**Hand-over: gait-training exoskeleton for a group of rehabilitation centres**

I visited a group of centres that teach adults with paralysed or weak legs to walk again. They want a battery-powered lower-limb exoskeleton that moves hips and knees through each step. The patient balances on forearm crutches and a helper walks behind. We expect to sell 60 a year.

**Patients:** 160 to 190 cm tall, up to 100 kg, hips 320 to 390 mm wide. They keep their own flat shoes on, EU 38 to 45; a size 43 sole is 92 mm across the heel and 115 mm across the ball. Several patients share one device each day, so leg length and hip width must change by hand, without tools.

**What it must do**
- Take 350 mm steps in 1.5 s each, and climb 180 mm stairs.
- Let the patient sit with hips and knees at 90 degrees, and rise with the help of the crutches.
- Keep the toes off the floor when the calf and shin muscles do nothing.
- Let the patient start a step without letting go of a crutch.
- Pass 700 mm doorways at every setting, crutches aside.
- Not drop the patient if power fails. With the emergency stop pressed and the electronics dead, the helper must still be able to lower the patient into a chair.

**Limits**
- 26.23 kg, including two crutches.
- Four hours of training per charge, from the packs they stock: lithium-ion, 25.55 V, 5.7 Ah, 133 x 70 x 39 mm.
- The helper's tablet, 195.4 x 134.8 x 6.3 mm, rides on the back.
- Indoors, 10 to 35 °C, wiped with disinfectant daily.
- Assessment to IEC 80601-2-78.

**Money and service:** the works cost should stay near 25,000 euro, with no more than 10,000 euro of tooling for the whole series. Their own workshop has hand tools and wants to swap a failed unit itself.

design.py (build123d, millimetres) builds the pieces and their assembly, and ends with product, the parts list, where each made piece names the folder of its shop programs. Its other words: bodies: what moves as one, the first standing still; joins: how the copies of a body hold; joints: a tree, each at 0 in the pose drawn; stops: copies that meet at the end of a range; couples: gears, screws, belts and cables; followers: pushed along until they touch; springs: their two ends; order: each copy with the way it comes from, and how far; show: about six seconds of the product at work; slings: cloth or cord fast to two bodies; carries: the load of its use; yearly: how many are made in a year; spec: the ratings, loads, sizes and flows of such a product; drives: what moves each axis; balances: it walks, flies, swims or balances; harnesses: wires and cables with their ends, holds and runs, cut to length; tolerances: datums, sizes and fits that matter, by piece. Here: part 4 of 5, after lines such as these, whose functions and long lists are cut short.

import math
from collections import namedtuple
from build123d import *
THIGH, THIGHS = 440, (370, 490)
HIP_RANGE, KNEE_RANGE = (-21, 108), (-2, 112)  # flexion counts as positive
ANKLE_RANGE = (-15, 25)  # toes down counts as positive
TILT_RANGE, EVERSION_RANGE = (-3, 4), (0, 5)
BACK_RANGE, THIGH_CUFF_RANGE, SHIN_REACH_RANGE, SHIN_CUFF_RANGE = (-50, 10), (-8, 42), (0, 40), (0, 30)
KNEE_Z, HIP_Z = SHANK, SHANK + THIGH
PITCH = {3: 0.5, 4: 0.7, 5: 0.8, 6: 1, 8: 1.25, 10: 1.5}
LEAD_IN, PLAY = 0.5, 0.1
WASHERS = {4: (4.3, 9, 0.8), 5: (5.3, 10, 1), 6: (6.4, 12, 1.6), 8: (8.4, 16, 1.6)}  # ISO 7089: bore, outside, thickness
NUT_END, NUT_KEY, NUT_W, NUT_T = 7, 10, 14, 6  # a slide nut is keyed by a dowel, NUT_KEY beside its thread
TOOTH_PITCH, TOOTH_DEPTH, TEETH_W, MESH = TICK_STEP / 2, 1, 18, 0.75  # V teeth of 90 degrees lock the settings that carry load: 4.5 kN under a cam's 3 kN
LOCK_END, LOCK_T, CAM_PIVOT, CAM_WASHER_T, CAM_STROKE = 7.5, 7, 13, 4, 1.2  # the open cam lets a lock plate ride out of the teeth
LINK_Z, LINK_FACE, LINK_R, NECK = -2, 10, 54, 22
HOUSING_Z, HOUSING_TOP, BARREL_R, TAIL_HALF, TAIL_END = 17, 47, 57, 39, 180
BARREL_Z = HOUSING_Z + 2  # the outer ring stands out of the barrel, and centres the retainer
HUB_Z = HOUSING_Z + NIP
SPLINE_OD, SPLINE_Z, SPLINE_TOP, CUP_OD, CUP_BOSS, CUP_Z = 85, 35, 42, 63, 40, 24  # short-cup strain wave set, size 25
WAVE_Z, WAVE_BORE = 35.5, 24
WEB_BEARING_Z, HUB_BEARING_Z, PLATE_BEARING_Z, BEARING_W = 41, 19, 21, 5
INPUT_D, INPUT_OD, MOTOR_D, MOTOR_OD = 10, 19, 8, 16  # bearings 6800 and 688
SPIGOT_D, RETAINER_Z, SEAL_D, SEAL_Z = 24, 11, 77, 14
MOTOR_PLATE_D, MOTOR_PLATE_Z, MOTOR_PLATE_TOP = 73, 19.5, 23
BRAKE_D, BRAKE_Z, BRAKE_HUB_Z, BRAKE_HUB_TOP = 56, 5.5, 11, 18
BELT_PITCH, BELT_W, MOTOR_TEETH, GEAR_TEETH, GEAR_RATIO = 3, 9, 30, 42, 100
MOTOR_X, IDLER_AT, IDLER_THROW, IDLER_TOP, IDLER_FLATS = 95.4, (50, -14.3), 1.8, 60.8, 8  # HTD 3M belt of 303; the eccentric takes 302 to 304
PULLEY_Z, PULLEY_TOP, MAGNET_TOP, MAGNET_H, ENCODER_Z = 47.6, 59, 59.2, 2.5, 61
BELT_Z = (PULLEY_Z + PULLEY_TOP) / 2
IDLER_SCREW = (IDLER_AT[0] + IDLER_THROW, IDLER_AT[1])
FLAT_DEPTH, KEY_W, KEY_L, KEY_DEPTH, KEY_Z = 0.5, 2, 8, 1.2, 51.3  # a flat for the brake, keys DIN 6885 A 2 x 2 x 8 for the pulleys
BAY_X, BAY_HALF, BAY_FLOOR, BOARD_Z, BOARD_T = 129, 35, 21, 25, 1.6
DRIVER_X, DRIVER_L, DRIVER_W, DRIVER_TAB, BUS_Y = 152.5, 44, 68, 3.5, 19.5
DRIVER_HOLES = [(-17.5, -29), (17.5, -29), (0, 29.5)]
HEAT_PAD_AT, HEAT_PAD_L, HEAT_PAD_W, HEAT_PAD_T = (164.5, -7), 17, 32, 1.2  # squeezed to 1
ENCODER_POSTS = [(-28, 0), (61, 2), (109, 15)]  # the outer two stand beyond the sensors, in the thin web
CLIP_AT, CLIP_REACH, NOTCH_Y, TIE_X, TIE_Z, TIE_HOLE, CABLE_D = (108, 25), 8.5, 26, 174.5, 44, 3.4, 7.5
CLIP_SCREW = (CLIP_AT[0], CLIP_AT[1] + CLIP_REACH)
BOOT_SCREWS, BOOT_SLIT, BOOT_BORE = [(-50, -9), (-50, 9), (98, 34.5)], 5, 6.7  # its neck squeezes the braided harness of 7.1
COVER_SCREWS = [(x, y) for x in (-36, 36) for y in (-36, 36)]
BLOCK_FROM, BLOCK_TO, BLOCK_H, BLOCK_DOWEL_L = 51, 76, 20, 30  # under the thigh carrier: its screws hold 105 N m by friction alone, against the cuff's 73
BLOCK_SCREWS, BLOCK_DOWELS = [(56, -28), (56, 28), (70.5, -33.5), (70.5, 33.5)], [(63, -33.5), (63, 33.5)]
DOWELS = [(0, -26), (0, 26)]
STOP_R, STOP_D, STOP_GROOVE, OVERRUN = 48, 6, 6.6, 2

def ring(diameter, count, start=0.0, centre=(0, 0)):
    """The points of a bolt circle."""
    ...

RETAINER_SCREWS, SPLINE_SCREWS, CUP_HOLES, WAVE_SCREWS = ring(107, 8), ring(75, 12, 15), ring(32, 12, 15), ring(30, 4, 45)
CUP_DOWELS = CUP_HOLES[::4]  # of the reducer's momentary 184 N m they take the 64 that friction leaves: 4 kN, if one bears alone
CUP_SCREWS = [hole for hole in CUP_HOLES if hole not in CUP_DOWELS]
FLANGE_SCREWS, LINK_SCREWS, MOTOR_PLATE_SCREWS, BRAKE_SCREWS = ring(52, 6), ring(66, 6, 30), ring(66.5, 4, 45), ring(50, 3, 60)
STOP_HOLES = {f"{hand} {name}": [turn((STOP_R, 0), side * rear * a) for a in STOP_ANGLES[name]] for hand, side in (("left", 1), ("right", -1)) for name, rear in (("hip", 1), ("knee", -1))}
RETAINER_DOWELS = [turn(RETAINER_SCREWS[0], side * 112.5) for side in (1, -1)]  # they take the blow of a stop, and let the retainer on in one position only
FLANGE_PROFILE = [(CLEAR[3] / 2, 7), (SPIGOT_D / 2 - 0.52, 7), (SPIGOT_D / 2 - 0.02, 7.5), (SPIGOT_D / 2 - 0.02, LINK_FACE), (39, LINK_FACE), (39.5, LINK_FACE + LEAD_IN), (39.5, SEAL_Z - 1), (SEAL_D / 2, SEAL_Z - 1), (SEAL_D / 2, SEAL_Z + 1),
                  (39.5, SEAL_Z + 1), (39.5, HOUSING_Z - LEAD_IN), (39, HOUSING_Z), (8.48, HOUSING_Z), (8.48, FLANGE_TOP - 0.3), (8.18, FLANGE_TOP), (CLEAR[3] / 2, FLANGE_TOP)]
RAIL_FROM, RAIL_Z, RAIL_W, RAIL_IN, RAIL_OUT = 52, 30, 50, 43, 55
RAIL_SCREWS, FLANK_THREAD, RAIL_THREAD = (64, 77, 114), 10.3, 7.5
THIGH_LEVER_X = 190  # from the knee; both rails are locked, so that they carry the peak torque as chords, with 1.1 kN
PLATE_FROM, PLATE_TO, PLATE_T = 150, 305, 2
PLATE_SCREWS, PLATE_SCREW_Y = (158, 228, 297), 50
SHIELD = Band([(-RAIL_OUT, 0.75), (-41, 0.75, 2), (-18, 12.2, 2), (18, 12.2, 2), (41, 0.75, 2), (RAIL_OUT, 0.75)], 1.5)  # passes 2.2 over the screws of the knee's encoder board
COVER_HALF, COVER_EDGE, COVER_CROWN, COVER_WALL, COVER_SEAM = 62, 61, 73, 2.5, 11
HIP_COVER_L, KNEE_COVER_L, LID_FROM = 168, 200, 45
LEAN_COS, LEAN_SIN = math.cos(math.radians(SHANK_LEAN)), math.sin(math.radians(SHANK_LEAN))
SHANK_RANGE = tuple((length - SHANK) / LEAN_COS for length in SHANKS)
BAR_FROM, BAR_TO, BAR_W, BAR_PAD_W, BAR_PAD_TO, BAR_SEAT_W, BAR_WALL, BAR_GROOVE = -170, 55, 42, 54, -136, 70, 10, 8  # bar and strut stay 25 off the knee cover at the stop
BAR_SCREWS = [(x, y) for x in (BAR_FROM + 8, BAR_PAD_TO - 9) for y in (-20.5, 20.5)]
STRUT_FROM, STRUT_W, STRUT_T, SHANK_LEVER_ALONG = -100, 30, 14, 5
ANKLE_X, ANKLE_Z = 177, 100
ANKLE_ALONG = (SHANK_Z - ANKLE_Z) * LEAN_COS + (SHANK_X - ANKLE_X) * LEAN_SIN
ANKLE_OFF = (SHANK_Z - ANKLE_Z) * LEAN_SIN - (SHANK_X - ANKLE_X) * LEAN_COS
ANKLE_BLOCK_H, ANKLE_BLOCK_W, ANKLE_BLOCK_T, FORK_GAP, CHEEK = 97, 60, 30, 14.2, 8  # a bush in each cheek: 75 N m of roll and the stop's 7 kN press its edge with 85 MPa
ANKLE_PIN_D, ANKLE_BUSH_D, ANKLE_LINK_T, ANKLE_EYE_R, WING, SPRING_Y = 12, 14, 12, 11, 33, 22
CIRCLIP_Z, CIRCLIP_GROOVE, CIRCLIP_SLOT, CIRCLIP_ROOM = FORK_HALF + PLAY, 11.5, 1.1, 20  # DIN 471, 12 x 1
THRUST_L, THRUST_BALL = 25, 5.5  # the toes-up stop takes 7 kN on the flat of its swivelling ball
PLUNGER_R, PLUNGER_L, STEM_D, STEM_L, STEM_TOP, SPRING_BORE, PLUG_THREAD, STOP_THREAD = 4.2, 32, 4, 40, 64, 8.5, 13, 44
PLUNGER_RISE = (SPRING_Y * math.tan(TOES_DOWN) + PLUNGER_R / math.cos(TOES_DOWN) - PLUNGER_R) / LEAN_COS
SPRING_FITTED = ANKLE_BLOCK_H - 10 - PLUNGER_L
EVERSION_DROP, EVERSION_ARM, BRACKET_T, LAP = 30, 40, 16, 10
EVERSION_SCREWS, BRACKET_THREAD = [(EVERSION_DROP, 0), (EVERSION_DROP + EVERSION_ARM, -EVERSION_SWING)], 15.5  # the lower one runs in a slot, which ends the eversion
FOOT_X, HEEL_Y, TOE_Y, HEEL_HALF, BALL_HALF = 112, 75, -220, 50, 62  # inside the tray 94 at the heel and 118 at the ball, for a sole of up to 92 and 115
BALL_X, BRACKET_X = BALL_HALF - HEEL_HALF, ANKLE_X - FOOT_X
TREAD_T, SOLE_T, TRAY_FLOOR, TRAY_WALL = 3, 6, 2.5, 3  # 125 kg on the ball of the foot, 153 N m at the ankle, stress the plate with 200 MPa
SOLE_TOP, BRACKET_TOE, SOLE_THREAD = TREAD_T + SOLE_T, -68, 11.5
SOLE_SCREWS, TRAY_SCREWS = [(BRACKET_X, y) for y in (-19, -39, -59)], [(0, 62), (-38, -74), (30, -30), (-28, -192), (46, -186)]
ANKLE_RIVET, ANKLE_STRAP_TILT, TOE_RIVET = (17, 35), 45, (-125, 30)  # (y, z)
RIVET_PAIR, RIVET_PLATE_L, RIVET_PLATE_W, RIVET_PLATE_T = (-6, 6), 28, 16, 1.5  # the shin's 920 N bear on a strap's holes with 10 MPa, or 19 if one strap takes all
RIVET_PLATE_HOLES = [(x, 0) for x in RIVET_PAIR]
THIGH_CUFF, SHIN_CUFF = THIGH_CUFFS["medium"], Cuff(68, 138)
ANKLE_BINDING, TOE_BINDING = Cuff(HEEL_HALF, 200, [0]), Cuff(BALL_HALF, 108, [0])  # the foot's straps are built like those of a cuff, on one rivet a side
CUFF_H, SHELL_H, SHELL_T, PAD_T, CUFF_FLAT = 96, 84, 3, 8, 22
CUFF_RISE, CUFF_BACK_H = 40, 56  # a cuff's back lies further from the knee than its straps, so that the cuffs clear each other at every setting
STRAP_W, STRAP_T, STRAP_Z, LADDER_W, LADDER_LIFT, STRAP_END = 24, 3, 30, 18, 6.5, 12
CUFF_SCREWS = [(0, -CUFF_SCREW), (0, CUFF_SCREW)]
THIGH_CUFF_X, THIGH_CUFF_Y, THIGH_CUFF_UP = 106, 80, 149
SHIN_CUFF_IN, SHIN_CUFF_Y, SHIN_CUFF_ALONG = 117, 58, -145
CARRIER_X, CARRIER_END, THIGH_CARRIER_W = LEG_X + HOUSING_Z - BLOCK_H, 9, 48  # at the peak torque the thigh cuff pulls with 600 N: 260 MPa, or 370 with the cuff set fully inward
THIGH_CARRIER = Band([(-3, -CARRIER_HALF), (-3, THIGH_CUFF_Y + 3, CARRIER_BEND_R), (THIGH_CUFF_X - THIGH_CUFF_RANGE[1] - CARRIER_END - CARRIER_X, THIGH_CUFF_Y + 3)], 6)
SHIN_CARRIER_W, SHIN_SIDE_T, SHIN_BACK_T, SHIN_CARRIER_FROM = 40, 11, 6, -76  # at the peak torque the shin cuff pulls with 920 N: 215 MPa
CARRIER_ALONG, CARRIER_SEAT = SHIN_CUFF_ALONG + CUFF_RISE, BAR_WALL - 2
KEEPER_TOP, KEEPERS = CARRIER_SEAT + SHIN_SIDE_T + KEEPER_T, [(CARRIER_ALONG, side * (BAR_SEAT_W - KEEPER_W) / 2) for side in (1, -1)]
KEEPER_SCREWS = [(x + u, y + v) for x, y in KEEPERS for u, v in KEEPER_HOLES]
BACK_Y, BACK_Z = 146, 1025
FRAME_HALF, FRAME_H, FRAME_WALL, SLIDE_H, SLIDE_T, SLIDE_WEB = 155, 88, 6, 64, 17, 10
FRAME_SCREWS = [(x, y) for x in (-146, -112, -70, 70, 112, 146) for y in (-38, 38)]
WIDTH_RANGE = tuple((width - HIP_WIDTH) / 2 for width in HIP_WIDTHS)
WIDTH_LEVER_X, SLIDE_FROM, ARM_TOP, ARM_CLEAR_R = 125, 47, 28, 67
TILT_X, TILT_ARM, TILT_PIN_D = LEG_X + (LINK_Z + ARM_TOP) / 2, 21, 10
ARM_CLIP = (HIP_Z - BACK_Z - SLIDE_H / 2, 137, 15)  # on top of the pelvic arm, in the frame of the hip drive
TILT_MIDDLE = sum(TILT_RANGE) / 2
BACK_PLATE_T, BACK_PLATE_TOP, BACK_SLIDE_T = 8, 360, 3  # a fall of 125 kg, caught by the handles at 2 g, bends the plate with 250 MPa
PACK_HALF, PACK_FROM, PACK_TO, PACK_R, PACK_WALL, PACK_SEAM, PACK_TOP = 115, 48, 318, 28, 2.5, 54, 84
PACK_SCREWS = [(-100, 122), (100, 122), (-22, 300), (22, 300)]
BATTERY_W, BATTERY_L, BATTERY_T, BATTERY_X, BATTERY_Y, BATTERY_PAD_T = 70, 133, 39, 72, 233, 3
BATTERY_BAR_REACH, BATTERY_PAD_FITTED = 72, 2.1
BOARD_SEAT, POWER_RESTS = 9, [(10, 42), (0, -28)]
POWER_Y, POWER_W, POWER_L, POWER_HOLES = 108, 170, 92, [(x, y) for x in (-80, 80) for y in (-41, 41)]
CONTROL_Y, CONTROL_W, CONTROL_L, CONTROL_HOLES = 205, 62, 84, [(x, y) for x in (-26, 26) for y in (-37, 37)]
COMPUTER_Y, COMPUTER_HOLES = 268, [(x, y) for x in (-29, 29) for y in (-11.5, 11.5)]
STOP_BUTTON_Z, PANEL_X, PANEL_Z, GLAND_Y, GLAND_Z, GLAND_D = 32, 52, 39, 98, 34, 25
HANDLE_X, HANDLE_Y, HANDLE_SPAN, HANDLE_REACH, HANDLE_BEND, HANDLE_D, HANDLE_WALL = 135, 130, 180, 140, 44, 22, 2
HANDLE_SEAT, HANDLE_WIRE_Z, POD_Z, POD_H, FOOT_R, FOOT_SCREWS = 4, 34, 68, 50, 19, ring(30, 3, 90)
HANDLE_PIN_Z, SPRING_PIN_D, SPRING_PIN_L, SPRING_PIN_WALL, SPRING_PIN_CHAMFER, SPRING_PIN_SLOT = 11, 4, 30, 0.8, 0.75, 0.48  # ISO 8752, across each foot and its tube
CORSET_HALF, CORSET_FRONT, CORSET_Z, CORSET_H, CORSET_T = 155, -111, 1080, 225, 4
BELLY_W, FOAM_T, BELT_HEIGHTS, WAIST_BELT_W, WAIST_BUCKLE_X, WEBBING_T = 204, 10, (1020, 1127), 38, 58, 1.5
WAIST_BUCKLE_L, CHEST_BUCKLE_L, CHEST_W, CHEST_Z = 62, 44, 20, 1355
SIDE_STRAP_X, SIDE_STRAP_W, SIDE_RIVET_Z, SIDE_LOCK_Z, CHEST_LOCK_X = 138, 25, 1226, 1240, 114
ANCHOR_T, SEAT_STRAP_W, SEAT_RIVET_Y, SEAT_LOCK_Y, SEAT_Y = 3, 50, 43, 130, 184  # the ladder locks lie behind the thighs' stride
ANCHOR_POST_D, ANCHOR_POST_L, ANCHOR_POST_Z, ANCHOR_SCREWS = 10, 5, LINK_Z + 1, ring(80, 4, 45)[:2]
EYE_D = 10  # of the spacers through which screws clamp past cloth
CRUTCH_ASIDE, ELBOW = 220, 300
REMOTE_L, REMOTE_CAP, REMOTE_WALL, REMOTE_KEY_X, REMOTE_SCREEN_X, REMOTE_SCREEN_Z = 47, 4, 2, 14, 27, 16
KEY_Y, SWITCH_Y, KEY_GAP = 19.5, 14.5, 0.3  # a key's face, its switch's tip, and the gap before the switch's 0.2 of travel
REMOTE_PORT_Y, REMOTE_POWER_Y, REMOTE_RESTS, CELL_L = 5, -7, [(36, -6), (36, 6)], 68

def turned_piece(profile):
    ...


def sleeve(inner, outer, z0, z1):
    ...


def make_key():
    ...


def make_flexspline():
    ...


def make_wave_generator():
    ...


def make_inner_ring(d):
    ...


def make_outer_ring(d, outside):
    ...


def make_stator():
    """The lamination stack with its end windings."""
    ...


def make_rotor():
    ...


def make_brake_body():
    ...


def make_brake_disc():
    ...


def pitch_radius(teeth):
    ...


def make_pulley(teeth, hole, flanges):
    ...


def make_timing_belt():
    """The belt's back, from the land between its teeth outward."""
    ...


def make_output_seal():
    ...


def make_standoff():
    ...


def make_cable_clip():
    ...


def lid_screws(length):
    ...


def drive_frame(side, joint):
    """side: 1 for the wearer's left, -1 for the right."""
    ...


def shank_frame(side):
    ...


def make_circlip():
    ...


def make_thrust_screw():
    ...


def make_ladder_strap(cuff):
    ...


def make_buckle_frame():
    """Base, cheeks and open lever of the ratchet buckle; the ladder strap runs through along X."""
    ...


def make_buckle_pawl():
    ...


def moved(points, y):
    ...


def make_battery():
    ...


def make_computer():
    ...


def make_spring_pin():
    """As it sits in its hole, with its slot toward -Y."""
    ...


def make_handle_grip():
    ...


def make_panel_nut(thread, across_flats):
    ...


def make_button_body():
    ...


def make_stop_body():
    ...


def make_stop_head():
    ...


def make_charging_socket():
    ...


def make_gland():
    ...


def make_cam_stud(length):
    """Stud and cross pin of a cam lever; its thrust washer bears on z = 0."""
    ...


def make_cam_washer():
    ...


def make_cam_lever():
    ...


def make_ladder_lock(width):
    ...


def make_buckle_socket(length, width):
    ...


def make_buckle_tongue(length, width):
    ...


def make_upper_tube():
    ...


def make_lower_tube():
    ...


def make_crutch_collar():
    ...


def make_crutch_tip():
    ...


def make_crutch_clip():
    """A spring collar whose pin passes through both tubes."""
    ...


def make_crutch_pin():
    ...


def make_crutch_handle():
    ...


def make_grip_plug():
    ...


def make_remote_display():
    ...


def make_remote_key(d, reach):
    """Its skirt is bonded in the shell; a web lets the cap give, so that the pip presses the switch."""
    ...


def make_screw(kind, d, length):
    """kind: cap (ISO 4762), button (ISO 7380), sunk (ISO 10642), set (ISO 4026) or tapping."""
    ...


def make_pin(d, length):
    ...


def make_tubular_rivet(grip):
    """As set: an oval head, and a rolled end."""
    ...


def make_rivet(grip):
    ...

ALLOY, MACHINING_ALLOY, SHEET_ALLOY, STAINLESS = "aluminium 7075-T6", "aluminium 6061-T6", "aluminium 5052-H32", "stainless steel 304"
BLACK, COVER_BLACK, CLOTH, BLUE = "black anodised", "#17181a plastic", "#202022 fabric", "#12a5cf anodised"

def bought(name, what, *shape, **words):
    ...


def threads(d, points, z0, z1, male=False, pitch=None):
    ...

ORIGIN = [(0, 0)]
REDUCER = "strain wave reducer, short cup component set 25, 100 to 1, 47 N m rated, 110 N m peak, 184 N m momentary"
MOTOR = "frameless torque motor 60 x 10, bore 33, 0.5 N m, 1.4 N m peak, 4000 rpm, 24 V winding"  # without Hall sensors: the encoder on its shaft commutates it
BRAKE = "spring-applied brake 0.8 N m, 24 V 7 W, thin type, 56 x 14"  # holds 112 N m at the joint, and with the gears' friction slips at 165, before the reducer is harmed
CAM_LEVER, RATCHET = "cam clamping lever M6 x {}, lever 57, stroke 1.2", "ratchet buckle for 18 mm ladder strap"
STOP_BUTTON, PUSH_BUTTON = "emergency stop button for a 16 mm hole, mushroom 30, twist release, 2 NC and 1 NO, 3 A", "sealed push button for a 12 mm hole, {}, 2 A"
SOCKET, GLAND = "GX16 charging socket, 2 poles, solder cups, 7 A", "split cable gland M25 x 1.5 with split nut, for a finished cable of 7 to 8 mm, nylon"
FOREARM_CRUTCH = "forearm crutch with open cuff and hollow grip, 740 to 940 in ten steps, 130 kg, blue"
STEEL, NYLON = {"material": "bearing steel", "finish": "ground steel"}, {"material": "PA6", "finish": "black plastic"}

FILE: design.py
bought("Flexspline", REDUCER, make_flexspline, grams=40, **STEEL)
bought("Wave generator", REDUCER, make_wave_generator, grams=80, threads=threads(3, WAVE_SCREWS, WAVE_Z, WAVE_Z + 5), **STEEL)
bought("Input bearing inner", "BEARING 6800", make_inner_ring, INPUT_D)
bought("Input bearing outer", "BEARING 6800", make_outer_ring, INPUT_D, INPUT_OD)
bought("Motor bearing inner", "BEARING 688", make_inner_ring, MOTOR_D)
bought("Motor bearing outer", "BEARING 688", make_outer_ring, MOTOR_D, MOTOR_OD)
bought("Stator", MOTOR, make_stator, material="laminated silicon steel, copper", finish="copper", grams=138)
bought("Rotor", MOTOR, make_rotor, material="steel ring with neodymium magnets", finish="nickel", grams=50)
bought("Brake body", BRAKE, make_brake_body, material="steel", finish="blackened steel", grams=150)
bought("Brake disc", BRAKE, make_brake_disc, material="steel", finish="steel", grams=12)
for pulley_name, teeth, hole, flanges, grams in (("Motor pulley", MOTOR_TEETH, MOTOR_D, 2, 17), ("Gear pulley", GEAR_TEETH, INPUT_D, 1, 34)):
    bought(pulley_name, f"timing pulley HTD 3M, {teeth} teeth, 9 mm belt, bore {hole} with keyway 2, no hub", make_pulley, teeth, hole, flanges, material="aluminium 6061", finish="aluminium", grams=grams,
           threads=[{"male": False, "d": 3, "pitch": PITCH[3], "from": [hole / 2 + 1, 0, BELT_Z], "to": [pitch_radius(teeth) - 1.6, 0, BELT_Z]}])
bought("Timing belt", "timing belt round-tooth 3 mm, 9 wide, endless, 303 long, 101 teeth", make_timing_belt, material="rubber", finish="black rubber", grams=5.9, flexible=True)
bought("Output seal", f"ORING {SEAL_D}x1.5", make_output_seal)
bought("Pulley key", "parallel key DIN6885 A 2 x 2 x 8, steel C45", make_key, material="steel C45", finish="steel", grams=0.24)
bought("Encoder magnet", "diametric magnet 6 x 2.5", sleeve, 0, 6, MAGNET_TOP - MAGNET_H, MAGNET_TOP, material="neodymium", finish="nickel", grams=0.5)
bought("Standoff", "male-female hexagon standoff M3 x 14 + 3, 5.5 across flats, brass", make_standoff, material="brass", finish="brass", grams=3, threads=threads(3, ORIGIN, 0, -3, True) + threads(3, ORIGIN, 14, 7))
bought("Cable clip", "nylon P-clip 7 mm, 10 wide, M3, black", make_cable_clip, grams=0.6, **NYLON)
bought("Hip post", f"aluminium spacer {ANCHOR_POST_D} x 5.3 x {ANCHOR_POST_L}", sleeve, 5.3, ANCHOR_POST_D, 0, ANCHOR_POST_L, material="aluminium", finish=BLACK, grams=0.8)
bought("Eye spacer", "aluminium spacer 10 x 5.3 x 4", sleeve, 5.3, EYE_D, 0, CORSET_T, material="aluminium", finish=BLACK, grams=0.6)
for pin_name, pin_d, length in (("Stop pin", STOP_D, 12), ("Thigh key pin", 6, 20), ("Shin key pin", 6, 24), ("Cup dowel", 4, 10)):
    bought(pin_name, f"hardened dowel pin {pin_d} m6 x {length}, steel, DIN 6325", make_pin, pin_d + 0.01, length, grams=round(0.0061 * pin_d**2 * length, 1), **STEEL)
bought("Thrust screw", "ball-ended thrust screw M8 x 25, headless, flat-faced swivelling ball, hardened, with nylon patch", make_thrust_screw, material="steel", finish="blackened steel", grams=8,
       threads=threads(8, ORIGIN, THRUST_L, 1.2, True))
bought("Large washer M4", "large or penny washer ISO7093 M4, 12 x 1, zinc steel", sleeve, 4.3, 12, 0, 1, material="steel", finish="zinc steel", grams=0.8)
bought("Ankle bush", "flanged composite bush 12 x 14 x 9, flange 20", turned_piece, [(6.01, -CHEEK), (ANKLE_BUSH_D / 2, -CHEEK), (ANKLE_BUSH_D / 2, 0), (10, 0), (10, 1), (6.01, 1)],
       material="steel, lined with bronze and PTFE", finish="zinc steel", grams=4.1)
bought("Ankle circlip", "shaft circlip DIN 471 12 x 1, groove 11.5 x 1.1", make_circlip, material="spring steel", finish="blackened spring steel", grams=0.5, flexible=True)
for stud_name, length in (("Short cam", 17), ("Long cam", 22), ("Shin cam", 25), ("Shank cam", 30)):
    bought(f"{stud_name} stud", CAM_LEVER.format(length), make_cam_stud, length, material=STAINLESS, finish="stainless steel", grams=12, threads=threads(6, ORIGIN, 0, -length, True))
    bought(f"{stud_name} washer", CAM_LEVER.format(length), make_cam_washer, material=STAINLESS, finish="stainless steel", grams=6)
    bought(f"{stud_name} lever", CAM_LEVER.format(length), make_cam_lever, material="aluminium", finish=BLACK, grams=14)
for rivet_name, length, grip in (("Short strap rivet", 8, STRAP_T + RIVET_PLATE_T + 1), ("Long strap rivet", 10, SHELL_T + STRAP_T + RIVET_PLATE_T)):
    bought(rivet_name, f"semi-tubular rivet 4 x {length}, oval head, steel, grips {grip + PLAY:g}", make_tubular_rivet, grip, material="zinc steel", finish="zinc steel", grams=round(0.106 * length, 2), set=True)
bought("Buckle frame", RATCHET, make_buckle_frame, material="aluminium", finish="chrome", grams=20)
bought("Buckle pawl", RATCHET, make_buckle_pawl, grams=5, **NYLON)
for strap_name, size, length in (("Thigh", THIGH_CUFF, 230), ("Shin", SHIN_CUFF, 210), ("Ankle", ANKLE_BINDING, 210), ("Toe", TOE_BINDING, 180)):
    bought(f"{strap_name} ladder strap", f"ladder strap 18 x 3 x {length}, TPU of 74 Shore D, for ratchet buckle", make_ladder_strap, size, material="TPU", finish="black plastic", grams=round(0.061 * length))
for lock_name, width in (("Chest", CHEST_W), ("Shoulder", SIDE_STRAP_W), ("Seat", SEAT_STRAP_W)):
    bought(f"{lock_name} ladder lock", f"ladder lock for {width} mm webbing, aluminium", make_ladder_lock, width, material="aluminium", finish="chrome", grams=round(0.28 * width))
for buckle_name, length, width in (("Waist", WAIST_BUCKLE_L, WAIST_BELT_W), ("Chest", CHEST_BUCKLE_L, CHEST_W)):
    for half, shape in (("socket", make_buckle_socket), ("tongue", make_buckle_tongue)):
        bought(f"{buckle_name} buckle {half}", f"side-release buckle {width} mm, acetal, black, low type", shape, length, width, material="acetal (POM)", finish="black plastic", grams=width / 4)
bought("Battery", "lithium-ion battery 7S2P, 25.55 V 5.7 Ah, high-drain cells, 30 A, with protection board and thermistor", make_battery, material="lithium-ion cells", finish="#2450a0 plastic", grams=760)
bought("Computer", "computer module 65 x 30 with WLAN and Bluetooth, 5 V 2 W", make_computer, material="FR4", finish="green", grams=12)
bought("Handle grip", "foam grip sleeve 22 x 90", make_handle_grip, material="foam", finish="black rubber", grams=12)
bought("Handle pin", "slotted spring pin ISO 8752 4 x 30, heavy duty, 11.24 kN", make_spring_pin, material="spring steel", finish="oiled spring steel", grams=1.77)
bought("Light pipe", "light pipe 5 x 70, clear", sleeve, 0, 5, PACK_TOP - 70, PACK_TOP, material="PC", finish="clear", grams=1.6)
bought("Stop button body", STOP_BUTTON, make_stop_body, material="PA6", finish="yellow plastic", grams=10, threads=threads(16, ORIGIN, 0, -10, True, 1))
bought("Stop button head", STOP_BUTTON, make_stop_head, material="PA6", finish="red plastic", grams=6)
bought("Stop button nut", STOP_BUTTON, make_panel_nut, 16, 19, grams=1.5, threads=threads(16, ORIGIN, -PACK_WALL, -PACK_WALL - 3, False, 1), **NYLON)
for button_name, action in (("Handle button", "momentary"), ("Power button", "latching"), ("Release button", "momentary, yellow ring")):
    words = {"material": STAINLESS, "finish": "stainless steel"}
    bought(f"{button_name} body", PUSH_BUTTON.format(action), make_button_body, grams=5, threads=threads(12, ORIGIN, 0, -12, True, 0.75), **words)
    bought(f"{button_name} head", PUSH_BUTTON.format(action), sleeve, 0, 9, -1.5, 1.8, grams=0.8, **words)
    bought(f"{button_name} nut", PUSH_BUTTON.format(action), make_panel_nut, 12, 14, grams=1.1, threads=threads(12, ORIGIN, -PACK_WALL, -PACK_WALL - 3, False, 0.75), **words)
bought("Charging socket body", SOCKET, make_charging_socket, material="zinc", finish="nickel", grams=8, threads=threads(16, ORIGIN, 0, -12, True, 1))
bought("Charging socket nut", SOCKET, make_panel_nut, 16, 19, material="zinc", finish="nickel", grams=2, threads=threads(16, ORIGIN, -PACK_WALL, -PACK_WALL - 3, False, 1))
bought("Gland body", GLAND, make_gland, grams=15, threads=threads(GLAND_D, ORIGIN, 0, -10, True, 1.5), **NYLON)
bought("Gland nut", GLAND, make_panel_nut, GLAND_D, 32, grams=3, threads=threads(GLAND_D, ORIGIN, -PACK_WALL, -PACK_WALL - 3, False, 1.5), **NYLON)
bought("Crutch handle", FOREARM_CRUTCH, make_crutch_handle, material="PA6-GF30", finish="#0f6fb5 plastic", grams=255)
bought("Upper tube", FOREARM_CRUTCH, make_upper_tube, material=MACHINING_ALLOY, finish=BLUE, grams=129)
bought("Lower tube", FOREARM_CRUTCH, make_lower_tube, material=MACHINING_ALLOY, finish=BLUE, grams=152)
bought("Crutch collar", FOREARM_CRUTCH, make_crutch_collar, material="PA6", finish="#4d7f82 plastic", grams=9)
bought("Crutch tip", FOREARM_CRUTCH, make_crutch_tip, material="rubber", finish="#6d6a58 rubber", grams=50)
bought("Crutch clip", FOREARM_CRUTCH, make_crutch_clip, material="PA6", finish="#0f6fb5 plastic", grams=1, flexible=True)
bought("Crutch pin", FOREARM_CRUTCH, make_crutch_pin, material="steel", finish="#0f6fb5 paint", grams=10)
bought("Grip plug", "end plug for a crutch's grip, blue", make_grip_plug, material="PA6", finish="#0f6fb5 plastic", grams=9)
bought("Remote cell", "lithium-ion cell 18650, 3.63 V 2.6 Ah, with protection, thermistor and leads", sleeve, 0, 18.6, 0, CELL_L, material="lithium-ion cell", finish="#2450a0 plastic", grams=48)
bought("Cell sleeve", "foam tube 18 x 23 x 40", sleeve, 18, 23, 4, 44, material="foam", finish="#202022 foam", grams=1)
bought("Remote display", "OLED display module 24 x 20, I2C, 3.3 V", make_remote_display, material="glass", finish="#3a4a55 plastic", grams=3)
bought("Remote key", "rubber key cap 11 mm", make_remote_key, 11, KEY_Y - SWITCH_Y - KEY_GAP, material="rubber", finish="grey rubber", grams=0.5)
bought("Remote power key", "rubber key cap 5 mm", make_remote_key, 5, REMOTE_CAP, material="rubber", finish="grey rubber", grams=0.1)

# ================================================================ places and order of assembly
PLACES, BODIES, JOINS, JOINTS, STOPS, COUPLES, DRIVES, FOLLOWERS, SPRINGS, ORDER = {}, {"back": []}, [], [], [], [], [], [], [], []
SCREW_KINDS = {"cap": "ISO4762 M", "button": "ISO7380 M", "sunk": "ISO10642 M", "set": "ISO4026 M", "tapping": "TAPPING "}
UP, DOWN, FLIP, WORLD = (0, 0, 1), (0, 0, -1), Rot(X=180), Location()
SIDES = {"left": 1, "right": -1}
TAKEN_UP = {f"{hand} crutch.slide": CRUTCH_ASIDE for hand in SIDES}
BACK = Plane((0, BACK_Y, BACK_Z), x_dir=(-1, 0, 0), z_dir=(0, 1, 0)).location


def point(frame, *local):
    return [round(v, 3) for v in (frame * Pos(*local)).position]


def way(frame, local=UP):
    return [round(v, 5) for v in ((frame * Pos(*local)).position - frame.position).normalized()]


def facing(frame, origin, z_dir, x_dir=None):
    return frame * Plane(origin, x_dir=x_dir, z_dir=z_dir).location


def on(frame, points, z):
    return [frame * Pos(x, y, z) for x, y in points]


def under(frame, points, z):
    return [place * FLIP for place in on(frame, points, z)]


def place(piece, body, where):
    PLACES.setdefault(piece, []).append(where)
    BODIES.setdefault(body, []).append(f"{piece}-{len(PLACES[piece])}")
    return BODIES[body][-1]


def fit(steps, piece, body, where, comes=UP, travel=60, join=None, **words):
    """Places copies and adds their step. comes: the way they come from, in their own frame; join: (copy, kind)."""
    several = where if isinstance(where, list) else [where]
    names = [place(piece, body, w) for w in several]
    steps.append({"put": names, **(words or {"from": way(several[0], comes), "travel": travel})})
    JOINS.extend([name, *join] for name in names if join)
    return names if isinstance(where, list) else names[0]


def fit_group(steps, name, inner, frame, comes=UP, travel=80):
    steps += [{"group": name, "steps": inner}, {"put": [f"@{name}"], "from": way(frame, comes), "travel": travel}]


def screws(steps, kind, d, length, body, where, travel=None):
    """Screws in metal get medium thread locker; those of the settings have a nylon patch."""
    name = f"{kind.title()} screw {'' if kind == 'tapping' else 'M'}{d}x{length}"
    bought(name, f"{SCREW_KINDS[kind]}{d}x{length}", make_screw, kind, d, length)
    return fit(steps, name, body, where, travel=travel or length + 8)


def washers(steps, d, body, where):
    """Gives the places of the screws that bear on them."""
    hole, outside, thickness = WASHERS[d]
    bought(f"Washer M{d}", f"ISO7089 M{d}", sleeve, hole, outside, 0, thickness)
    fit(steps, f"Washer M{d}", body, where, travel=10)
    return [w * Pos(Z=thickness) for w in where]


def pins(steps, d, length, body, where, into, join="press"):
    """Dowels m6 in reamed holes, with retaining compound."""
    bought(f"Dowel {d}x{length}", f"ISO2338 {d}x{length}", make_pin, d, length)
    return fit(steps, f"Dowel {d}x{length}", body, where, UP, length + 5, (into, join))


def rivets(steps, grip, body, where):
    bought(f"Rivet 4x{grip:g}", f"RIVET 4x{grip:g}", make_rivet, grip)
    return fit(steps, f"Rivet 4x{grip:g}", body, where, travel=grip + 6)


def joint(name, kind, base, frame, at, axis, limits=None, **words):
    """The body that a joint moves has the joint's name."""
    JOINTS.append({"name": name, "type": kind, "on": base, "moves": name, "at": point(frame, *at), "axis": way(frame, axis), **({"range": list(limits)} if limits else {}), **words})


def end_stops(name, limits, *between):
    STOPS.extend({"joint": name, "at": limit, "between": list(between)} for limit in limits)


def cam_lever(steps, size, name, body, where, pressed=None):
    """The lever points along the X of its place, and opens by 90 degrees. pressed: the body that its washer moves with."""
    stud, washer, lever = (place(f"{size} cam {piece}", owner, where) for piece, owner in (("stud", body), ("washer", pressed or body), ("lever", name)))
    steps.append({"put": [stud, washer, lever], "from": way(where), "travel": 35})
    joint(name, "hinge", body, where, (0, 0, CAM_PIVOT), (0, -1, 0), (0, 90), holds_by=[stud, lever])
    return stud


def toothed_clamp(steps, size, setting, body, where, piece, lock_at, pin=None):
    """A cam lever that holds a lock in the teeth of a slide. Gives stud, lock and the lock's key pin, and the moves that free the slide."""
    lifting = f"{setting} lock"
    lock = fit(part := [] if pin else steps, piece, lifting, lock_at, DOWN, 20)
    if pin:
        pin = fit(part, pin, lifting, lock_at * Pos(NUT_KEY, 0, 2 * PLAY - LOCK_T), travel=10, join=(lock, "press"))
        fit_group(steps, lifting, part, lock_at, DOWN, 25)
    stud = cam_lever(steps, size, f"{setting} lever", body, where, lifting)
    _, washer, lever = steps[-1]["put"]
    joint(lifting, "slide", body, where, (0, 0, 0), UP, (0, CAM_STROKE), holds_by=[washer, lever], after={f"{setting} lever": 90})
    return stud, lock, pin, {f"{setting} lever": 90, lifting: CAM_STROKE}


def slide_nut(steps, body, where, key_length):
    """The nut of a cam lever, with the dowel that keys it to the clamp's fixed part."""
    nut = fit(part := [], "Slide nut", body, where)
    pins(part, 6, key_length, body, where * Pos(NUT_KEY, 0, NUT_T - key_length), nut)
    fit_group(steps, f"keyed {nut}", part, where, travel=30)
    return part[-1]["put"][0]


def raised(hand):
    """Lengths and angles are set while the device sits, with the foot off the floor."""
    return {**TAKEN_UP, f"{hand} hip": 90, f"{hand} knee": 90}


def ball_bearing(steps, kind, housing, body, shaft_body, where, comes):
    outer, inner = place(f"{kind} bearing outer", body, where), place(f"{kind} bearing inner", shaft_body, where)
    steps.append({"put": [outer, inner], "from": way(where, comes), "travel": 40})
    JOINS.append([outer, housing, "glue"])
    return inner


def panel_part(steps, name, where, travel=0):
    """A button, socket or gland with its nut; travel is a button's stroke."""
    body = fit(steps, f"{name} body", "back", where, travel=40)
    if travel:
        pushed = f"{name.lower()} {body.rpartition('-')[2]}"
        steps[-1]["put"].append(head := place(f"{name} head", pushed, where))
        joint(pushed, "slide", "back", where, (0, 0, 0), DOWN, (0, travel), holds_by=[body, head])
    fit(steps, f"{name} nut", "back", where, DOWN, 28)
    return body

def build_drive(hand, which, body, output):
    """One drive module. body carries its housing, output its flange. Gives its steps, and the copies that other parts refer to."""
    name, steps = f"{hand} {which}", []
    gear = drive_frame(SIDES[hand], which)
    motor, rotor, shaft = gear * Pos(MOTOR_X, 0), f"{name} rotor", f"{name} input"
    rear = round(way(gear, (0, 1, 0))[1])
    housing = fit(steps, "Drive housing", body, gear)
    # motor and brake
    motor_rings = [ball_bearing(steps, "Motor", housing, body, rotor, motor * Pos(Z=WEB_BEARING_Z), DOWN)]
    stator = fit(steps, "Stator", body, motor, DOWN, join=(housing, "glue"))
    motor_shaft = fit(part := [], "Motor shaft", rotor, motor)
    magnets = fit(part, "Rotor", rotor, motor, join=(motor_shaft, "glue"))
    fit(part, "Encoder magnet", rotor, motor, join=(motor_shaft, "glue"))
    fit_group(steps, f"{name} rotor", part, gear, DOWN)
    plate = fit(part := [], "Motor plate", body, motor)
    motor_rings.append(ball_bearing(part, "Motor", plate, body, rotor, motor * Pos(Z=PLATE_BEARING_Z), UP))
    fit_group(steps, f"{name} motor plate", part, gear, DOWN)
    screws(steps, "cap", 3, 10, body, under(motor, MOTOR_PLATE_SCREWS, MOTOR_PLATE_Z))
    steps.append({"put": [brake := place("Brake body", body, motor), place("Brake disc", rotor, motor)], "from": way(gear, DOWN), "travel": 40})
    screws(steps, "cap", 3, 10, body, under(motor, BRAKE_SCREWS, MOTOR_PLATE_TOP - 10), 20)
    screws(steps, "button", 5, 8, rotor, washers(steps, 5, rotor, under(motor, ORIGIN, BRAKE_HUB_Z)))  # holds the brake's hub on its flat; hub and disc are one piece
    # strain wave gear
    input_rings = [ball_bearing(steps, "Input", housing, body, shaft, gear * Pos(Z=WEB_BEARING_Z), DOWN)]
    fit(steps, "Circular spline", body, gear, DOWN)
    screws(steps, "sunk", 3, 12, body, on(gear, SPLINE_SCREWS, HOUSING_TOP))
    input_shaft = fit(part := [], "Input shaft", shaft, gear)
    wave = fit(part, "Wave generator", shaft, gear)
    screws(part, "sunk", 3, 8, shaft, under(gear, WAVE_SCREWS, WAVE_Z - 3))
    fit_group(steps, f"{name} input", part, gear, DOWN)
    hub = fit(part := [], "Output hub", output, gear)
    input_rings.append(ball_bearing(part, "Input", hub, output, shaft, gear * Pos(Z=HUB_BEARING_Z), UP))
    fit(part, "Cup dowel", output, on(gear, CUP_DOWELS, HUB_Z + 0.4), travel=20, join=(hub, "press"))
    cup = fit(part, "Flexspline", output, gear)
    screws(part, "cap", 4, 10, output, on(gear, CUP_SCREWS, CUP_Z + 3.6), 30)  # class 12.9 at 4.5 N m, on degreased faces: friction carries 120 N m, the dowels what is more
    part.append({"put": [place("Roller outer ring", body, gear), place("Roller inner ring", output, gear)], "from": way(gear, DOWN), "travel": 30})
    fit_group(steps, f"{name} output", part, gear, DOWN)
    JOINS.extend([[r, motor_shaft, "press"] for r in motor_rings] + [[r, input_shaft, "press"] for r in input_rings])
    retainer = fit(part := [], f"{name.capitalize()} retainer", body, gear)
    fit(part, "Stop pin", body, under(gear, STOP_HOLES[name], HOUSING_Z - PLAY), travel=17, join=(retainer, "press"))  # shut in between bearing and link
    pins(part, 3, 10, body, on(gear, RETAINER_DOWELS, BARREL_Z - 6), retainer)
    fit_group(steps, f"{name} retainer", part, gear, DOWN)
    screws(steps, "button", 3, 12, body, under(gear, RETAINER_SCREWS, RETAINER_Z + 2))
    flange = fit(part := [], "Output flange", output, gear)
    fit(part, "Output seal", output, gear * Pos(Z=SEAL_Z))
    pins(part, 4, 16, output, on(gear, DOWELS, LINK_FACE - 4), flange)
    fit_group(steps, f"{name} flange", part, gear, DOWN)
    screws(steps, "cap", 4, 10, output, under(gear, FLANGE_SCREWS, LINK_FACE + 4.3))
    # belt stage and encoders
    pulleys = []
    for piece, turning, frame, d in (("Motor pulley", rotor, motor, MOTOR_D), ("Gear pulley", shaft, gear, INPUT_D)):
        fit(steps, "Pulley key", turning, facing(frame, (d / 2 - KEY_DEPTH, 0, KEY_Z), (1, 0, 0), UP), travel=6)
        pulleys.append(fit(steps, piece, turning, frame))
        screws(steps, "set", 3, 6, turning, facing(frame, (d / 2 - KEY_DEPTH + KEY_W + 6, 0, BELT_Z), (1, 0, 0)), 18)
    belt = fit(steps, "Timing belt", body, gear, in_place="wound")
    idler, spot = f"{name} idler", gear * Pos(*IDLER_AT)
    eccentric = fit(part := [], "Idler eccentric", body, spot)
    for where in (spot * Pos(Z=BELT_Z - BEARING_W), spot * Pos(Z=BELT_Z)):
        part.append({"put": [inner := place("Input bearing inner", body, where), place("Input bearing outer", idler, where)], "from": way(gear), "travel": 20})
        JOINS.append([inner, eccentric, "glue"])
    fit_group(steps, idler, part, gear, travel=30)
    screws(steps, "button", 3, 20, body, on(gear, [IDLER_SCREW], IDLER_TOP))
    rod = fit(steps, "Encoder rod", output, gear)
    screws(steps, "button", 3, 8, output, under(gear, ORIGIN, FLANGE_PROFILE[0][1]))
    fit(steps, "Encoder magnet", output, gear, join=(rod, "glue"))
    fit(steps, "Standoff", body, on(gear, ENCODER_POSTS, HOUSING_TOP))
    encoder = fit(steps, "Encoder board", body, gear * Pos(Z=ENCODER_Z + BOARD_T) * FLIP, DOWN)
    screws(steps, "button", 3, 6, body, on(gear, ENCODER_POSTS, ENCODER_Z + BOARD_T))
    # motor module
    fit(steps, "Heat pad", body, gear * Pos(*HEAT_PAD_AT, BOARD_Z - 1), join=(housing, "glue"))  # it sticks by its own tack
    driver = fit(steps, "Motor module", body, gear * Pos(DRIVER_X, 0, BOARD_Z))
    last = screws(steps, "button", 3, 8, body, on(gear * Pos(DRIVER_X, 0), DRIVER_HOLES, BOARD_Z + BOARD_T), 30)[-1]
    sense = SIDES[hand]  # of the flange against its housing, about the module's Z, in flexion
    joint(shaft, "hinge", body, gear, (0, 0, WEB_BEARING_Z), UP)
    joint(rotor, "hinge", body, motor, (0, 0, WEB_BEARING_Z), UP)
    joint(idler, "hinge", body, spot, (0, 0, BELT_Z), UP)
    COUPLES.append({"follows": shaft, "drive": name, "ratio": -sense * GEAR_RATIO, "between": [wave, cup], "unit": True})
    COUPLES.append({"follows": rotor, "drive": shaft, "between": pulleys, "belt": belt})
    DRIVES.append({"joint": name, "by": [stator, magnets], "rated": 47, "peak": 110, "speed": 171, "brake": True})  # 0.5 N m, and 4000 rpm without load, through 140 to 1 at 68 %; the reducer limits the peak
    return steps, {"frame": gear, "rear": rear, "housing": housing, "stator": stator, "brake": brake, "encoder": encoder, "driver": driver, "screwed": last}


def ratchet_strap(steps, kind, cuff, body, frame):
    """Buckle strap, buckle and ladder strap, riveted to both sides of a shell. The low heads of the rivets lie toward the limb."""
    buckle = facing(frame, (0, -cuff.depth - STRAP_T, 0), (0, -1, 0), (1, 0, 0))
    strap = fit(part := [], f"{kind} buckle strap", body, frame)
    part.append({"put": [place("Buckle frame", body, buckle), place("Buckle pawl", body, buckle)], "from": way(buckle), "travel": 20})
    fit(part, "Rivet plate", body, buckle * Pos(Z=-STRAP_T) * FLIP, travel=10)
    fit(part, "Short strap rivet", body, under(buckle, RIVET_PLATE_HOLES, -STRAP_T - RIVET_PLATE_T), travel=12)
    fit_group(steps, f"buckle of {strap}", part, frame, (0, -1, 0), 60)
    fit(steps, f"{kind} ladder strap", body, frame, in_place="threaded")
    for side in (-1, 1):
        end = facing(frame, (side * (cuff.half + STRAP_T), sum(cuff.rivets) / len(cuff.rivets) - cuff.depth / 2, 0), (side, 0, 0), (0, 1, 0))
        if len(cuff.rivets) > 1:
            fit(steps, "Rivet plate", body, end, travel=10)
            fit(steps, "Long strap rivet", body, under(end, RIVET_PLATE_HOLES, -SHELL_T - STRAP_T), travel=14)
        else:
            fit(steps, "Large washer M4", body, end, travel=10)
            fit(steps, "Short strap rivet", body, end * Pos(Z=-STRAP_T - TRAY_WALL / 2) * FLIP, travel=12)


def build_cuff(steps, kind, cuff, name, base, carrier, frame, away, thickness, travel):
    """A cuff with its straps and buckles, clamped in the slots of its carrier. away: 1 if the frame's Z points away from the knee, else -1."""
    upright = frame * Rot(Y=90 - away * 90)
    back = upright * Pos(Z=CUFF_RISE)
    shell = fit(part := [], f"{kind} cuff shell", name, upright)
    inside = facing(back, (0, -SHELL_T, 0), (0, -1, 0), (1, 0, 0))
    fit(part, "Cuff plate", name, inside, travel=20, join=(shell, "glue"))
    fit(part, f"{kind} cuff liner", name, back, (0, -1, 0), 30, (shell, "glue"))
    for z in (-STRAP_Z, STRAP_Z):
        ratchet_strap(part, kind, cuff, name, frame * Pos(Z=z))
    fit(part, f"{kind} cuff pad", name, upright, travel=130, join=(shell, "glue"))  # on self-adhesive hook tape, to be washed
    fit_group(steps, name, part, frame, (0, -1, 0), 40)
    clamps = screws(steps, "button", 5, 16, name, washers(steps, 5, name, [facing(back, (x, thickness, z), (0, 1, 0)) for x, z in CUFF_SCREWS]))
    joint(name, "slide", base, frame, (0, 0, away * CUFF_RISE), (-1, 0, 0), travel, holds_by=[shell, carrier])
    end_stops(name, travel, clamps[0], carrier)


def build_thigh(hand):
    """Both drives and the telescope between them."""
    upper, lower, steps = f"{hand} hip", f"{hand} thigh length", []
    hip_steps, hip = build_drive(hand, "hip", upper, f"{hand} hip tilt")
    knee_steps, knee = build_drive(hand, "knee", lower, f"{hand} knee")
    flank = lambda drive, side: facing(drive["frame"], (0, 0, RAIL_Z), (0, side * drive["rear"], 0), (1, 0, 0))
    holes = [(x, 0) for x in RAIL_SCREWS]
    for side, edge in ((1, "rear"), (-1, "front")):
        fit(hip_steps, "Rail seat", upper, flank(hip, side) * Pos(Z=TAIL_HALF))
        rail = fit(hip_steps, f"{edge.title()} rail", upper, flank(hip, side))
        screws(hip_steps, "sunk", 5, 25, upper, on(flank(hip, side), holes, RAIL_OUT))
        fit(knee_steps, "Thigh slider", lower, flank(knee, side) * Pos(Z=TAIL_HALF))
        screws(knee_steps, "cap", 5, 12, lower, on(flank(knee, side), holes, TAIL_HALF + 4))
        knee[f"{edge} teeth"] = rail, flank(knee, side) * Pos(THIGH_LEVER_X, 0, RAIL_OUT - MESH) * Rot(Z=180)
    plate_z = RAIL_Z - RAIL_W / 2 - PLATE_T
    hip["plate"] = fit(hip_steps, "Thigh plate", upper, hip["frame"] * Pos(Z=plate_z), DOWN)
    screws(hip_steps, "button", 3, 8, upper, under(hip["frame"], SHEET_SCREWS, plate_z))
    fit_group(steps, f"{hand} hip drive", hip_steps, hip["frame"])
    fit_group(steps, f"{hand} knee drive", knee_steps, hip["frame"], (1, 0, 0), 150)
    return steps, hip, knee


def build_shank(hand):
    """Knee link, bar, strut, ankle and foot."""
    side, steps = SIDES[hand], []
    upper, lower, ankle, foot, plunger = (f"{hand} {n}" for n in ("knee", "shank length", "ankle", "eversion", "plunger"))
    shank = shank_frame(side)
    pivot = Plane((side * ANKLE_X, 0, ANKLE_Z), x_dir=DOWN, z_dir=(side, 0, 0)).location
    fit(steps, f"{hand.title()} knee link", upper, drive_frame(side, "knee"))
    bar = fit(steps, "Shank bar", upper, shank)
    screws(steps, "sunk", 5, 25, upper, on(shank, BAR_SCREWS, BAR_WALL))
    strut = fit(part := [], f"{hand.title()} shank strut", lower, shank)
    for face in (pivot, pivot * FLIP):  # drawn into the cheeks from inside the fork
        lift, down = Vector(way(face)) * (CHEEK + 2), Vector(DOWN) * 40
        fit(part, "Ankle bush", lower, face * Pos(Z=-FORK_GAP / 2), join=(strut, "press"), path=[list(lift), list(down)])
    link = fit(part, "Ankle link", ankle, pivot, (1, 0, 0))
    fit(part, "Ankle pin", ankle, pivot, DOWN, 40, (link, "press"))
    fit(part, "Ankle circlip", ankle, pivot * Pos(Z=CIRCLIP_Z), travel=10)
    room = facing(shank, (ANKLE_ALONG - PLUNGER_R / LEAN_COS + PLUNGER_R, side * SPRING_Y, ANKLE_OFF), (-1, 0, 0))
    tip = fit(inner := [], "Ankle plunger", plunger, room)
    pins(inner, STEM_D, STEM_L, plunger, room * Pos(Z=STEM_TOP - STEM_L), tip, "glue")
    fit_group(part, plunger, inner, room, travel=ANKLE_BLOCK_H + 10)
    spring = fit(part, "Ankle spring", lower, room * Pos(Z=PLUNGER_L), travel=75)
    screws(part, "set", 10, 10, lower, room * Pos(Z=ANKLE_BLOCK_H))
    toes_up = math.radians(-ANKLE_RANGE[0])
    ball = facing(shank, (ANKLE_ALONG - (SPRING_Y * math.tan(toes_up) + THRUST_BALL / 2 / math.cos(toes_up)) / LEAN_COS, -side * SPRING_Y, ANKLE_OFF), (-1, 0, 0))
    stop = fit(part, "Thrust screw", lower, ball, travel=ANKLE_BLOCK_H)
    screws(part, "set", 8, 8, lower, ball * Pos(Z=THRUST_L + 8))  # tightened against the stop, so that it cannot back out
    fit_group(steps, f"{hand} strut", part, shank, (1, 0, 0), BAR_TO - STRUT_FROM + 5)
    clamp = shank * Pos(SHANK_LEVER_ALONG, 0)
    key = slide_nut(steps, upper, clamp * Pos(Z=-STRUT_T) * FLIP, 28)
    stud, lock, _, freed = toothed_clamp(steps, "Shank", f"{hand} shank", upper, clamp * Pos(Z=BAR_WALL) * Rot(Z=180), "Shank lock", clamp * Pos(Z=BAR_WALL) * FLIP)
    # foot
    sole = Pos(side * FOOT_X, 0)
    plate = fit(part := [], f"{hand.title()} foot plate", foot, sole)
    bracket = fit(part, f"{hand.title()} foot bracket", foot, pivot, (-1, 0, 0))
    screws(part, "sunk", 6, 16, foot, under(sole, [(side * x, y) for x, y in SOLE_SCREWS], TREAD_T))
    fit(part, "Tread", foot, sole * Pos(Z=TREAD_T * (side < 0)) * Rot(Y=90 - side * 90), (0, 0, -side), 10, (plate, "glue"))
    fit(inner := [], f"{hand.title()} foot tray", foot, sole)
    for kind, binding, x, rivet, tilt in (("Ankle", ANKLE_BINDING, 0, ANKLE_RIVET, ANKLE_STRAP_TILT), ("Toe", TOE_BINDING, BALL_X, TOE_RIVET, 90)):
        ratchet_strap(inner, kind, binding, foot, sole * Pos(side * x, *rivet) * Rot(X=-tilt) * Rot(Y=90 - side * 90) * Pos(0, binding.depth / 2))
    fit_group(part, f"{hand} binding", inner, WORLD, travel=90)
    screws(part, "sunk", 3, 8, foot, on(sole, [(side * x, y) for x, y in TRAY_SCREWS], SOLE_TOP + TRAY_FLOOR))
    fit_group(steps, f"{hand} foot", part, WORLD, (-side, 0, 0), 40)
    clamps = screws(steps, "cap", 6, 35, foot, washers(steps, 6, foot, [facing(pivot, (x, side * LAP, z), (0, side, 0)) for x, z in EVERSION_SCREWS]))
    joint(lower, "slide", upper, shank, (0, 0, 0), (1, 0, 0), SHANK_RANGE, holds_by=[lock, strut], after={**raised(hand), **freed})
    joint(ankle, "hinge", lower, pivot, (0, 0, 0), (0, 0, side), ANKLE_RANGE, holds_by=[link, tip], after=raised(hand))
    joint(plunger, "slide", lower, room, (0, 0, PLUNGER_L), UP, (-6, round(PLUNGER_RISE, 2)))
    joint(foot, "hinge", ankle, pivot, (EVERSION_DROP, 0, 0), (0, -1, 0), EVERSION_RANGE, holds_by=[bracket, link], after=raised(hand))
    end_stops(lower, SHANK_RANGE[:1], key, strut)
    end_stops(lower, SHANK_RANGE[1:], stud, strut)
    end_stops(ankle, ANKLE_RANGE[:1], link, stop)
    end_stops(ankle, ANKLE_RANGE[1:], link, strut)
    end_stops(foot, EVERSION_RANGE, clamps[1], link)
    FOLLOWERS.append({"joint": plunger, "between": [tip, link], "toward": -1})
    SPRINGS.append({"copy": spring, "from": [plunger, point(room, 0, 0, PLUNGER_L)], "to": [lower, point(room, 0, 0, PLUNGER_L + SPRING_FITTED)]})
    return steps


SHEET_SCREWS = [(x, side * PLATE_SCREW_Y) for x in PLATE_SCREWS for side in (1, -1)]


def tilt_frame(side):
    return BACK * Rot(Z=90 + side * 90) * Pos(TILT_X, 0)


def build_width_slide(hand, frame):
    name, pivot = f"{hand} hip width", tilt_frame(SIDES[hand])
    clamp = pivot * Pos(WIDTH_LEVER_X - TILT_X, 0) * Rot(Z=180)
    slide = fit(ORDER, "Width slide", name, pivot, DOWN)
    key = slide_nut(ORDER, "back", clamp * Pos(Z=SLIDE_T - SLIDE_WEB) * FLIP, 20)
    stud = cam_lever(ORDER, "Long", f"{hand} width lever", "back", clamp * Pos(Z=SLIDE_T + FRAME_WALL))
    joint(name, "slide", "back", clamp, (0, 0, SLIDE_T / 2), (-1, 0, 0), WIDTH_RANGE, holds_by=[slide, frame], after={**TAKEN_UP, f"{hand} width lever": 90})
    end_stops(name, WIDTH_RANGE[:1], stud, slide)
    end_stops(name, WIDTH_RANGE[1:], key, slide)


def build_leg(hand):
    """From the pelvic arm down to the foot."""
    side = SIDES[hand]
    width, tilt, upper, lower, shank = (f"{hand} {n}" for n in ("hip width", "hip tilt", "hip", "thigh length", "knee"))
    pivot, slide = tilt_frame(side), BODIES[width][0]
    arm = fit(part := [], f"{hand.title()} pelvic arm", tilt, drive_frame(side, "hip"))
    fit(part, "Tilt pin", tilt, pivot * Pos(Z=PLAY), join=(arm, "glue"))
    fit_group(ORDER, f"{hand} arm", part, pivot, DOWN)
    clamps = screws(ORDER, "cap", 8, 30, tilt, washers(ORDER, 8, tilt, on(pivot, ring(2 * TILT_ARM, 2, 90 - side * TILT_MIDDLE), SLIDE_T)))
    joint(tilt, "hinge", width, pivot, (0, 0, SLIDE_T / 2), (0, 0, side), TILT_RANGE, holds_by=[arm, slide], after=raised(hand))
    end_stops(tilt, TILT_RANGE, clamps[0], slide)
    # thigh
    joint(upper, "hinge", tilt, drive_frame(side, "hip"), (0, 0, RAIL_Z), (0, 0, -side), HIP_RANGE, after=TAKEN_UP)
    steps, hip, knee = build_thigh(hand)
    fit_group(ORDER, f"{hand} thigh", steps, hip["frame"])
    screws(ORDER, "cap", 5, 12, tilt, under(hip["frame"], LINK_SCREWS, LINK_FACE - 5.7))
    hip["arm"] = facing(hip["frame"], (ARM_CLIP[0], hip["rear"] * ARM_CLIP[1], ARM_CLIP[2]), (-1, 0, 0), (0, -1, 0))
    hip["arm clip"] = fit(ORDER, "Cable clip", tilt, hip["arm"], travel=20)
    screws(ORDER, "button", 3, 8, tilt, hip["arm"] * Pos(0, CLIP_REACH, 2))
    hip["boot"] = fit(ORDER, "Cable boot", upper, hip["frame"], path=[list(Vector(way(hip["frame"], toward)) * far) for toward, far in (((-0.8, 0.6, 0), 6), (UP, 50))])  # its duct slips under the encoder board
    hip["clip"] = fit(ORDER, "Cable clip", upper, hip["frame"] * Pos(*CLIP_AT, HOUSING_TOP))
    hip["wired"] = screws(ORDER, "button", 3, 8, upper, on(hip["frame"], BOOT_SCREWS + [CLIP_SCREW], HOUSING_TOP + 2))[-1]
    fit(ORDER, "Thigh shield", upper, facing(hip["frame"], (0, 0, RAIL_Z + RAIL_W / 2), (1, 0, 0), (0, 1, 0)), (0, 1, 0))
    screws(ORDER, "button", 3, 8, upper, on(hip["frame"], SHEET_SCREWS, RAIL_Z + RAIL_W / 2 + SHIELD.t))
    support = fit(part := [], "Carrier block", lower, knee["frame"])
    pins(part, 5, BLOCK_DOWEL_L, lower, on(knee["frame"], BLOCK_DOWELS, HOUSING_Z - (BLOCK_H + BLOCK_DOWEL_L) / 2), support)
    fit_group(ORDER, f"{hand} carrier block", part, knee["frame"], DOWN, 40)
    for drive, body, which, length in ((hip, upper, "Hip", HIP_COVER_L), (knee, lower, "Knee", KNEE_COVER_L)):
        fit(ORDER, f"{which} cover", body, drive["frame"], travel=70)
        screws(ORDER, "cap", 3, 8, body, on(drive["frame"], COVER_SCREWS, HOUSING_TOP + 2), 30)
        fit(ORDER, f"{which} lid", body, drive["frame"], DOWN)
        screws(ORDER, "tapping", 2.9, 9.5, body, under(drive["frame"], lid_screws(length), COVER_SEAM - 2.5), 25)
    opened = raised(hand)
    for edge, angle in (("rear", 180), ("front", 0)):  # the rear lever points to the hip, clear of the shin carrier
        rail, teeth = knee[f"{edge} teeth"]
        stud, lock, key, freed = toothed_clamp(ORDER, "Long", f"{hand} thigh {edge}", lower, teeth * Pos(Z=LOCK_T) * Rot(Z=angle), "Lock plate", teeth * FLIP, "Thigh key pin")
        opened.update(freed)
    travel = [length - THIGH for length in THIGHS]
    joint(lower, "slide", upper, knee["frame"], (THIGH_LEVER_X, 0, RAIL_Z), (-1, 0, 0), travel, holds_by=[lock, rail], after=opened)
    end_stops(lower, travel[:1], stud, rail)
    end_stops(lower, travel[1:], key, rail)
    # shank
    joint(shank, "hinge", lower, knee["frame"], (0, 0, RAIL_Z), (0, 0, side), KNEE_RANGE)
    fit_group(ORDER, f"{hand} shank", build_shank(hand), knee["frame"], DOWN, 40)
    screws(ORDER, "cap", 5, 12, shank, under(knee["frame"], LINK_SCREWS, LINK_FACE - 5.7))
    # cuffs
    frame = Plane((side * CARRIER_X, 0, KNEE_Z + THIGH_CUFF_UP), x_dir=(side, 0, 0), z_dir=(0, 0, side)).location
    carrier = fit(ORDER, f"{hand.title()} thigh carrier", lower, frame * Pos(Z=side * CUFF_RISE), (-1, 0, 0), 30)
    screws(ORDER, "button", 5, 35, lower, under(knee["frame"], BLOCK_SCREWS, HOUSING_Z - BLOCK_H - THIGH_CARRIER.t))
    build_cuff(ORDER, "Thigh", THIGH_CUFF, f"{hand} thigh cuff", lower, carrier, frame * Pos(THIGH_CUFF_X - CARRIER_X, THIGH_CUFF_Y), side, THIGH_CARRIER.t, THIGH_CUFF_RANGE)
    reach, guide = f"{hand} shin reach", facing(shank_frame(side), (CARRIER_ALONG, 0, CARRIER_SEAT), UP, (0, side, 0))
    carrier, teeth = fit(ORDER, "Shin carrier", reach, guide, travel=30), guide * Pos(Z=SHIN_SIDE_T - MESH)
    fit(ORDER, "Carrier keeper", shank, on(shank_frame(side), KEEPERS, 0), travel=20)
    screws(ORDER, "sunk", 5, 25, shank, on(shank_frame(side), KEEPER_SCREWS, KEEPER_TOP))
    stud, lock, key, freed = toothed_clamp(ORDER, "Shin", f"{hand} shin", shank, teeth * Pos(Z=LOCK_T) * Rot(Z=side * 90), "Lock plate", teeth * Rot(Y=180), "Shin key pin")
    joint(reach, "slide", shank, guide, (0, 0, 0), (1, 0, 0), SHIN_REACH_RANGE, holds_by=[lock, carrier], after=freed)
    end_stops(reach, SHIN_REACH_RANGE[:1], stud, carrier)
    end_stops(reach, SHIN_REACH_RANGE[1:], key, carrier)
    frame = facing(shank_frame(side), (SHIN_CUFF_ALONG, 0, CARRIER_SEAT), (-side, 0, 0), UP)
    build_cuff(ORDER, "Shin", SHIN_CUFF, f"{hand} shin cuff", reach, carrier, frame * Pos(-SHIN_CUFF_IN, SHIN_CUFF_Y), -side, SHIN_BACK_T, SHIN_CUFF_RANGE)
    return hip, knee


def build_back():
    pelvis = fit(ORDER, "Back frame", "back", BACK)
    for hand in SIDES:
        build_width_slide(hand, pelvis)
    plate = fit(ORDER, "Back plate", "back", BACK, DOWN)
    screws(ORDER, "sunk", 4, 16, "back", under(BACK, FRAME_SCREWS, -BACK_PLATE_T))
    base = fit(ORDER, "Pack base", "back", BACK)
    screws(ORDER, "button", 4, 10, "back", washers(ORDER, 4, "back", on(BACK, PACK_SCREWS, PACK_WALL)), 60)
    for piece, y, holes, screw in (("Power board", POWER_Y, POWER_HOLES, (2.9, 9.5)), ("Controller", CONTROL_Y, CONTROL_HOLES, (2.9, 9.5)), ("Computer", COMPUTER_Y, COMPUTER_HOLES, (2.2, 6.5))):
        fit(ORDER, piece, "back", BACK * Pos(0, y, BOARD_SEAT))
        screws(ORDER, "tapping", *screw, "back", on(BACK, moved(holes, y), BOARD_SEAT + BOARD_T))
    panel_part(ORDER, "Stop button", facing(BACK, (0, PACK_TO, STOP_BUTTON_Z), (0, 1, 0)), 4)
    panel_part(ORDER, "Power button", facing(BACK, (PANEL_X, PACK_FROM, PANEL_Z), (0, -1, 0)), 1.5)
    panel_part(ORDER, "Charging socket", facing(BACK, (-PANEL_X, PACK_FROM, PANEL_Z), (0, -1, 0)))
    for side in SIDES.values():
        panel_part(ORDER, "Gland", facing(BACK, (-side * PACK_HALF, GLAND_Y, GLAND_Z), (-side, 0, 0)))
    for side in SIDES.values():
        tray = BACK * Pos(-side * BATTERY_X, BATTERY_Y, PACK_WALL)
        fit(ORDER, "Battery pad", "back", tray, join=(base, "glue"))
        battery = fit(ORDER, "Battery", "back", tray * Pos(Z=BATTERY_PAD_FITTED))
        fit(ORDER, "Battery pad", "back", tray * Pos(Z=BATTERY_PAD_FITTED + BATTERY_T), join=(battery, "glue"))
        bar = tray * Pos(Z=BATTERY_T + 2 * BATTERY_PAD_FITTED)  # squeezes both pads by 30 %
        fit(ORDER, "Battery bar", "back", bar)
        screws(ORDER, "tapping", 2.9, 9.5, "back", on(bar, [(0, -BATTERY_BAR_REACH), (0, BATTERY_BAR_REACH)], 2))
        # rear handle
        frame = BACK * Pos(-side * HANDLE_X, HANDLE_Y)
        handle = fit(part := [], "Handle", "back", frame)
        fit(part, "Handle grip", "back", facing(frame, (0, HANDLE_SPAN / 2, HANDLE_REACH), (0, 1, 0)), join=(handle, "glue"), along=handle)
        saddle = facing(frame, (0, HANDLE_SPAN, POD_Z), (0, 1, 0), UP)
        fit(inner := [], "Button pod", "back", saddle, join=(handle, "glue"))
        panel_part(inner, "Handle button", saddle * Pos(Z=POD_H), 1.5)
        fit_group(part, f"pod of {handle}", inner, saddle)
        feet = [frame, frame * Pos(0, HANDLE_SPAN)]
        for foot, socket in zip(feet, fit(part, "Handle foot", "back", feet, DOWN, join=(handle, "glue"))):  # the glue takes up the play, the pin the pull
            pin = fit(part, "Handle pin", "back", facing(foot, (-side * SPRING_PIN_L / 2, 0, HANDLE_PIN_Z), (-side, 0, 0), (0, -side, 0)), travel=40, join=(socket, "press"))
            JOINS.append([pin, handle, "press"])
        fit_group(ORDER, f"rear {handle}", part, BACK)
        screws(ORDER, "sunk", 4, 16, "back", [s for foot in feet for s in under(foot, FOOT_SCREWS, -BACK_PLATE_T)])
    return plate
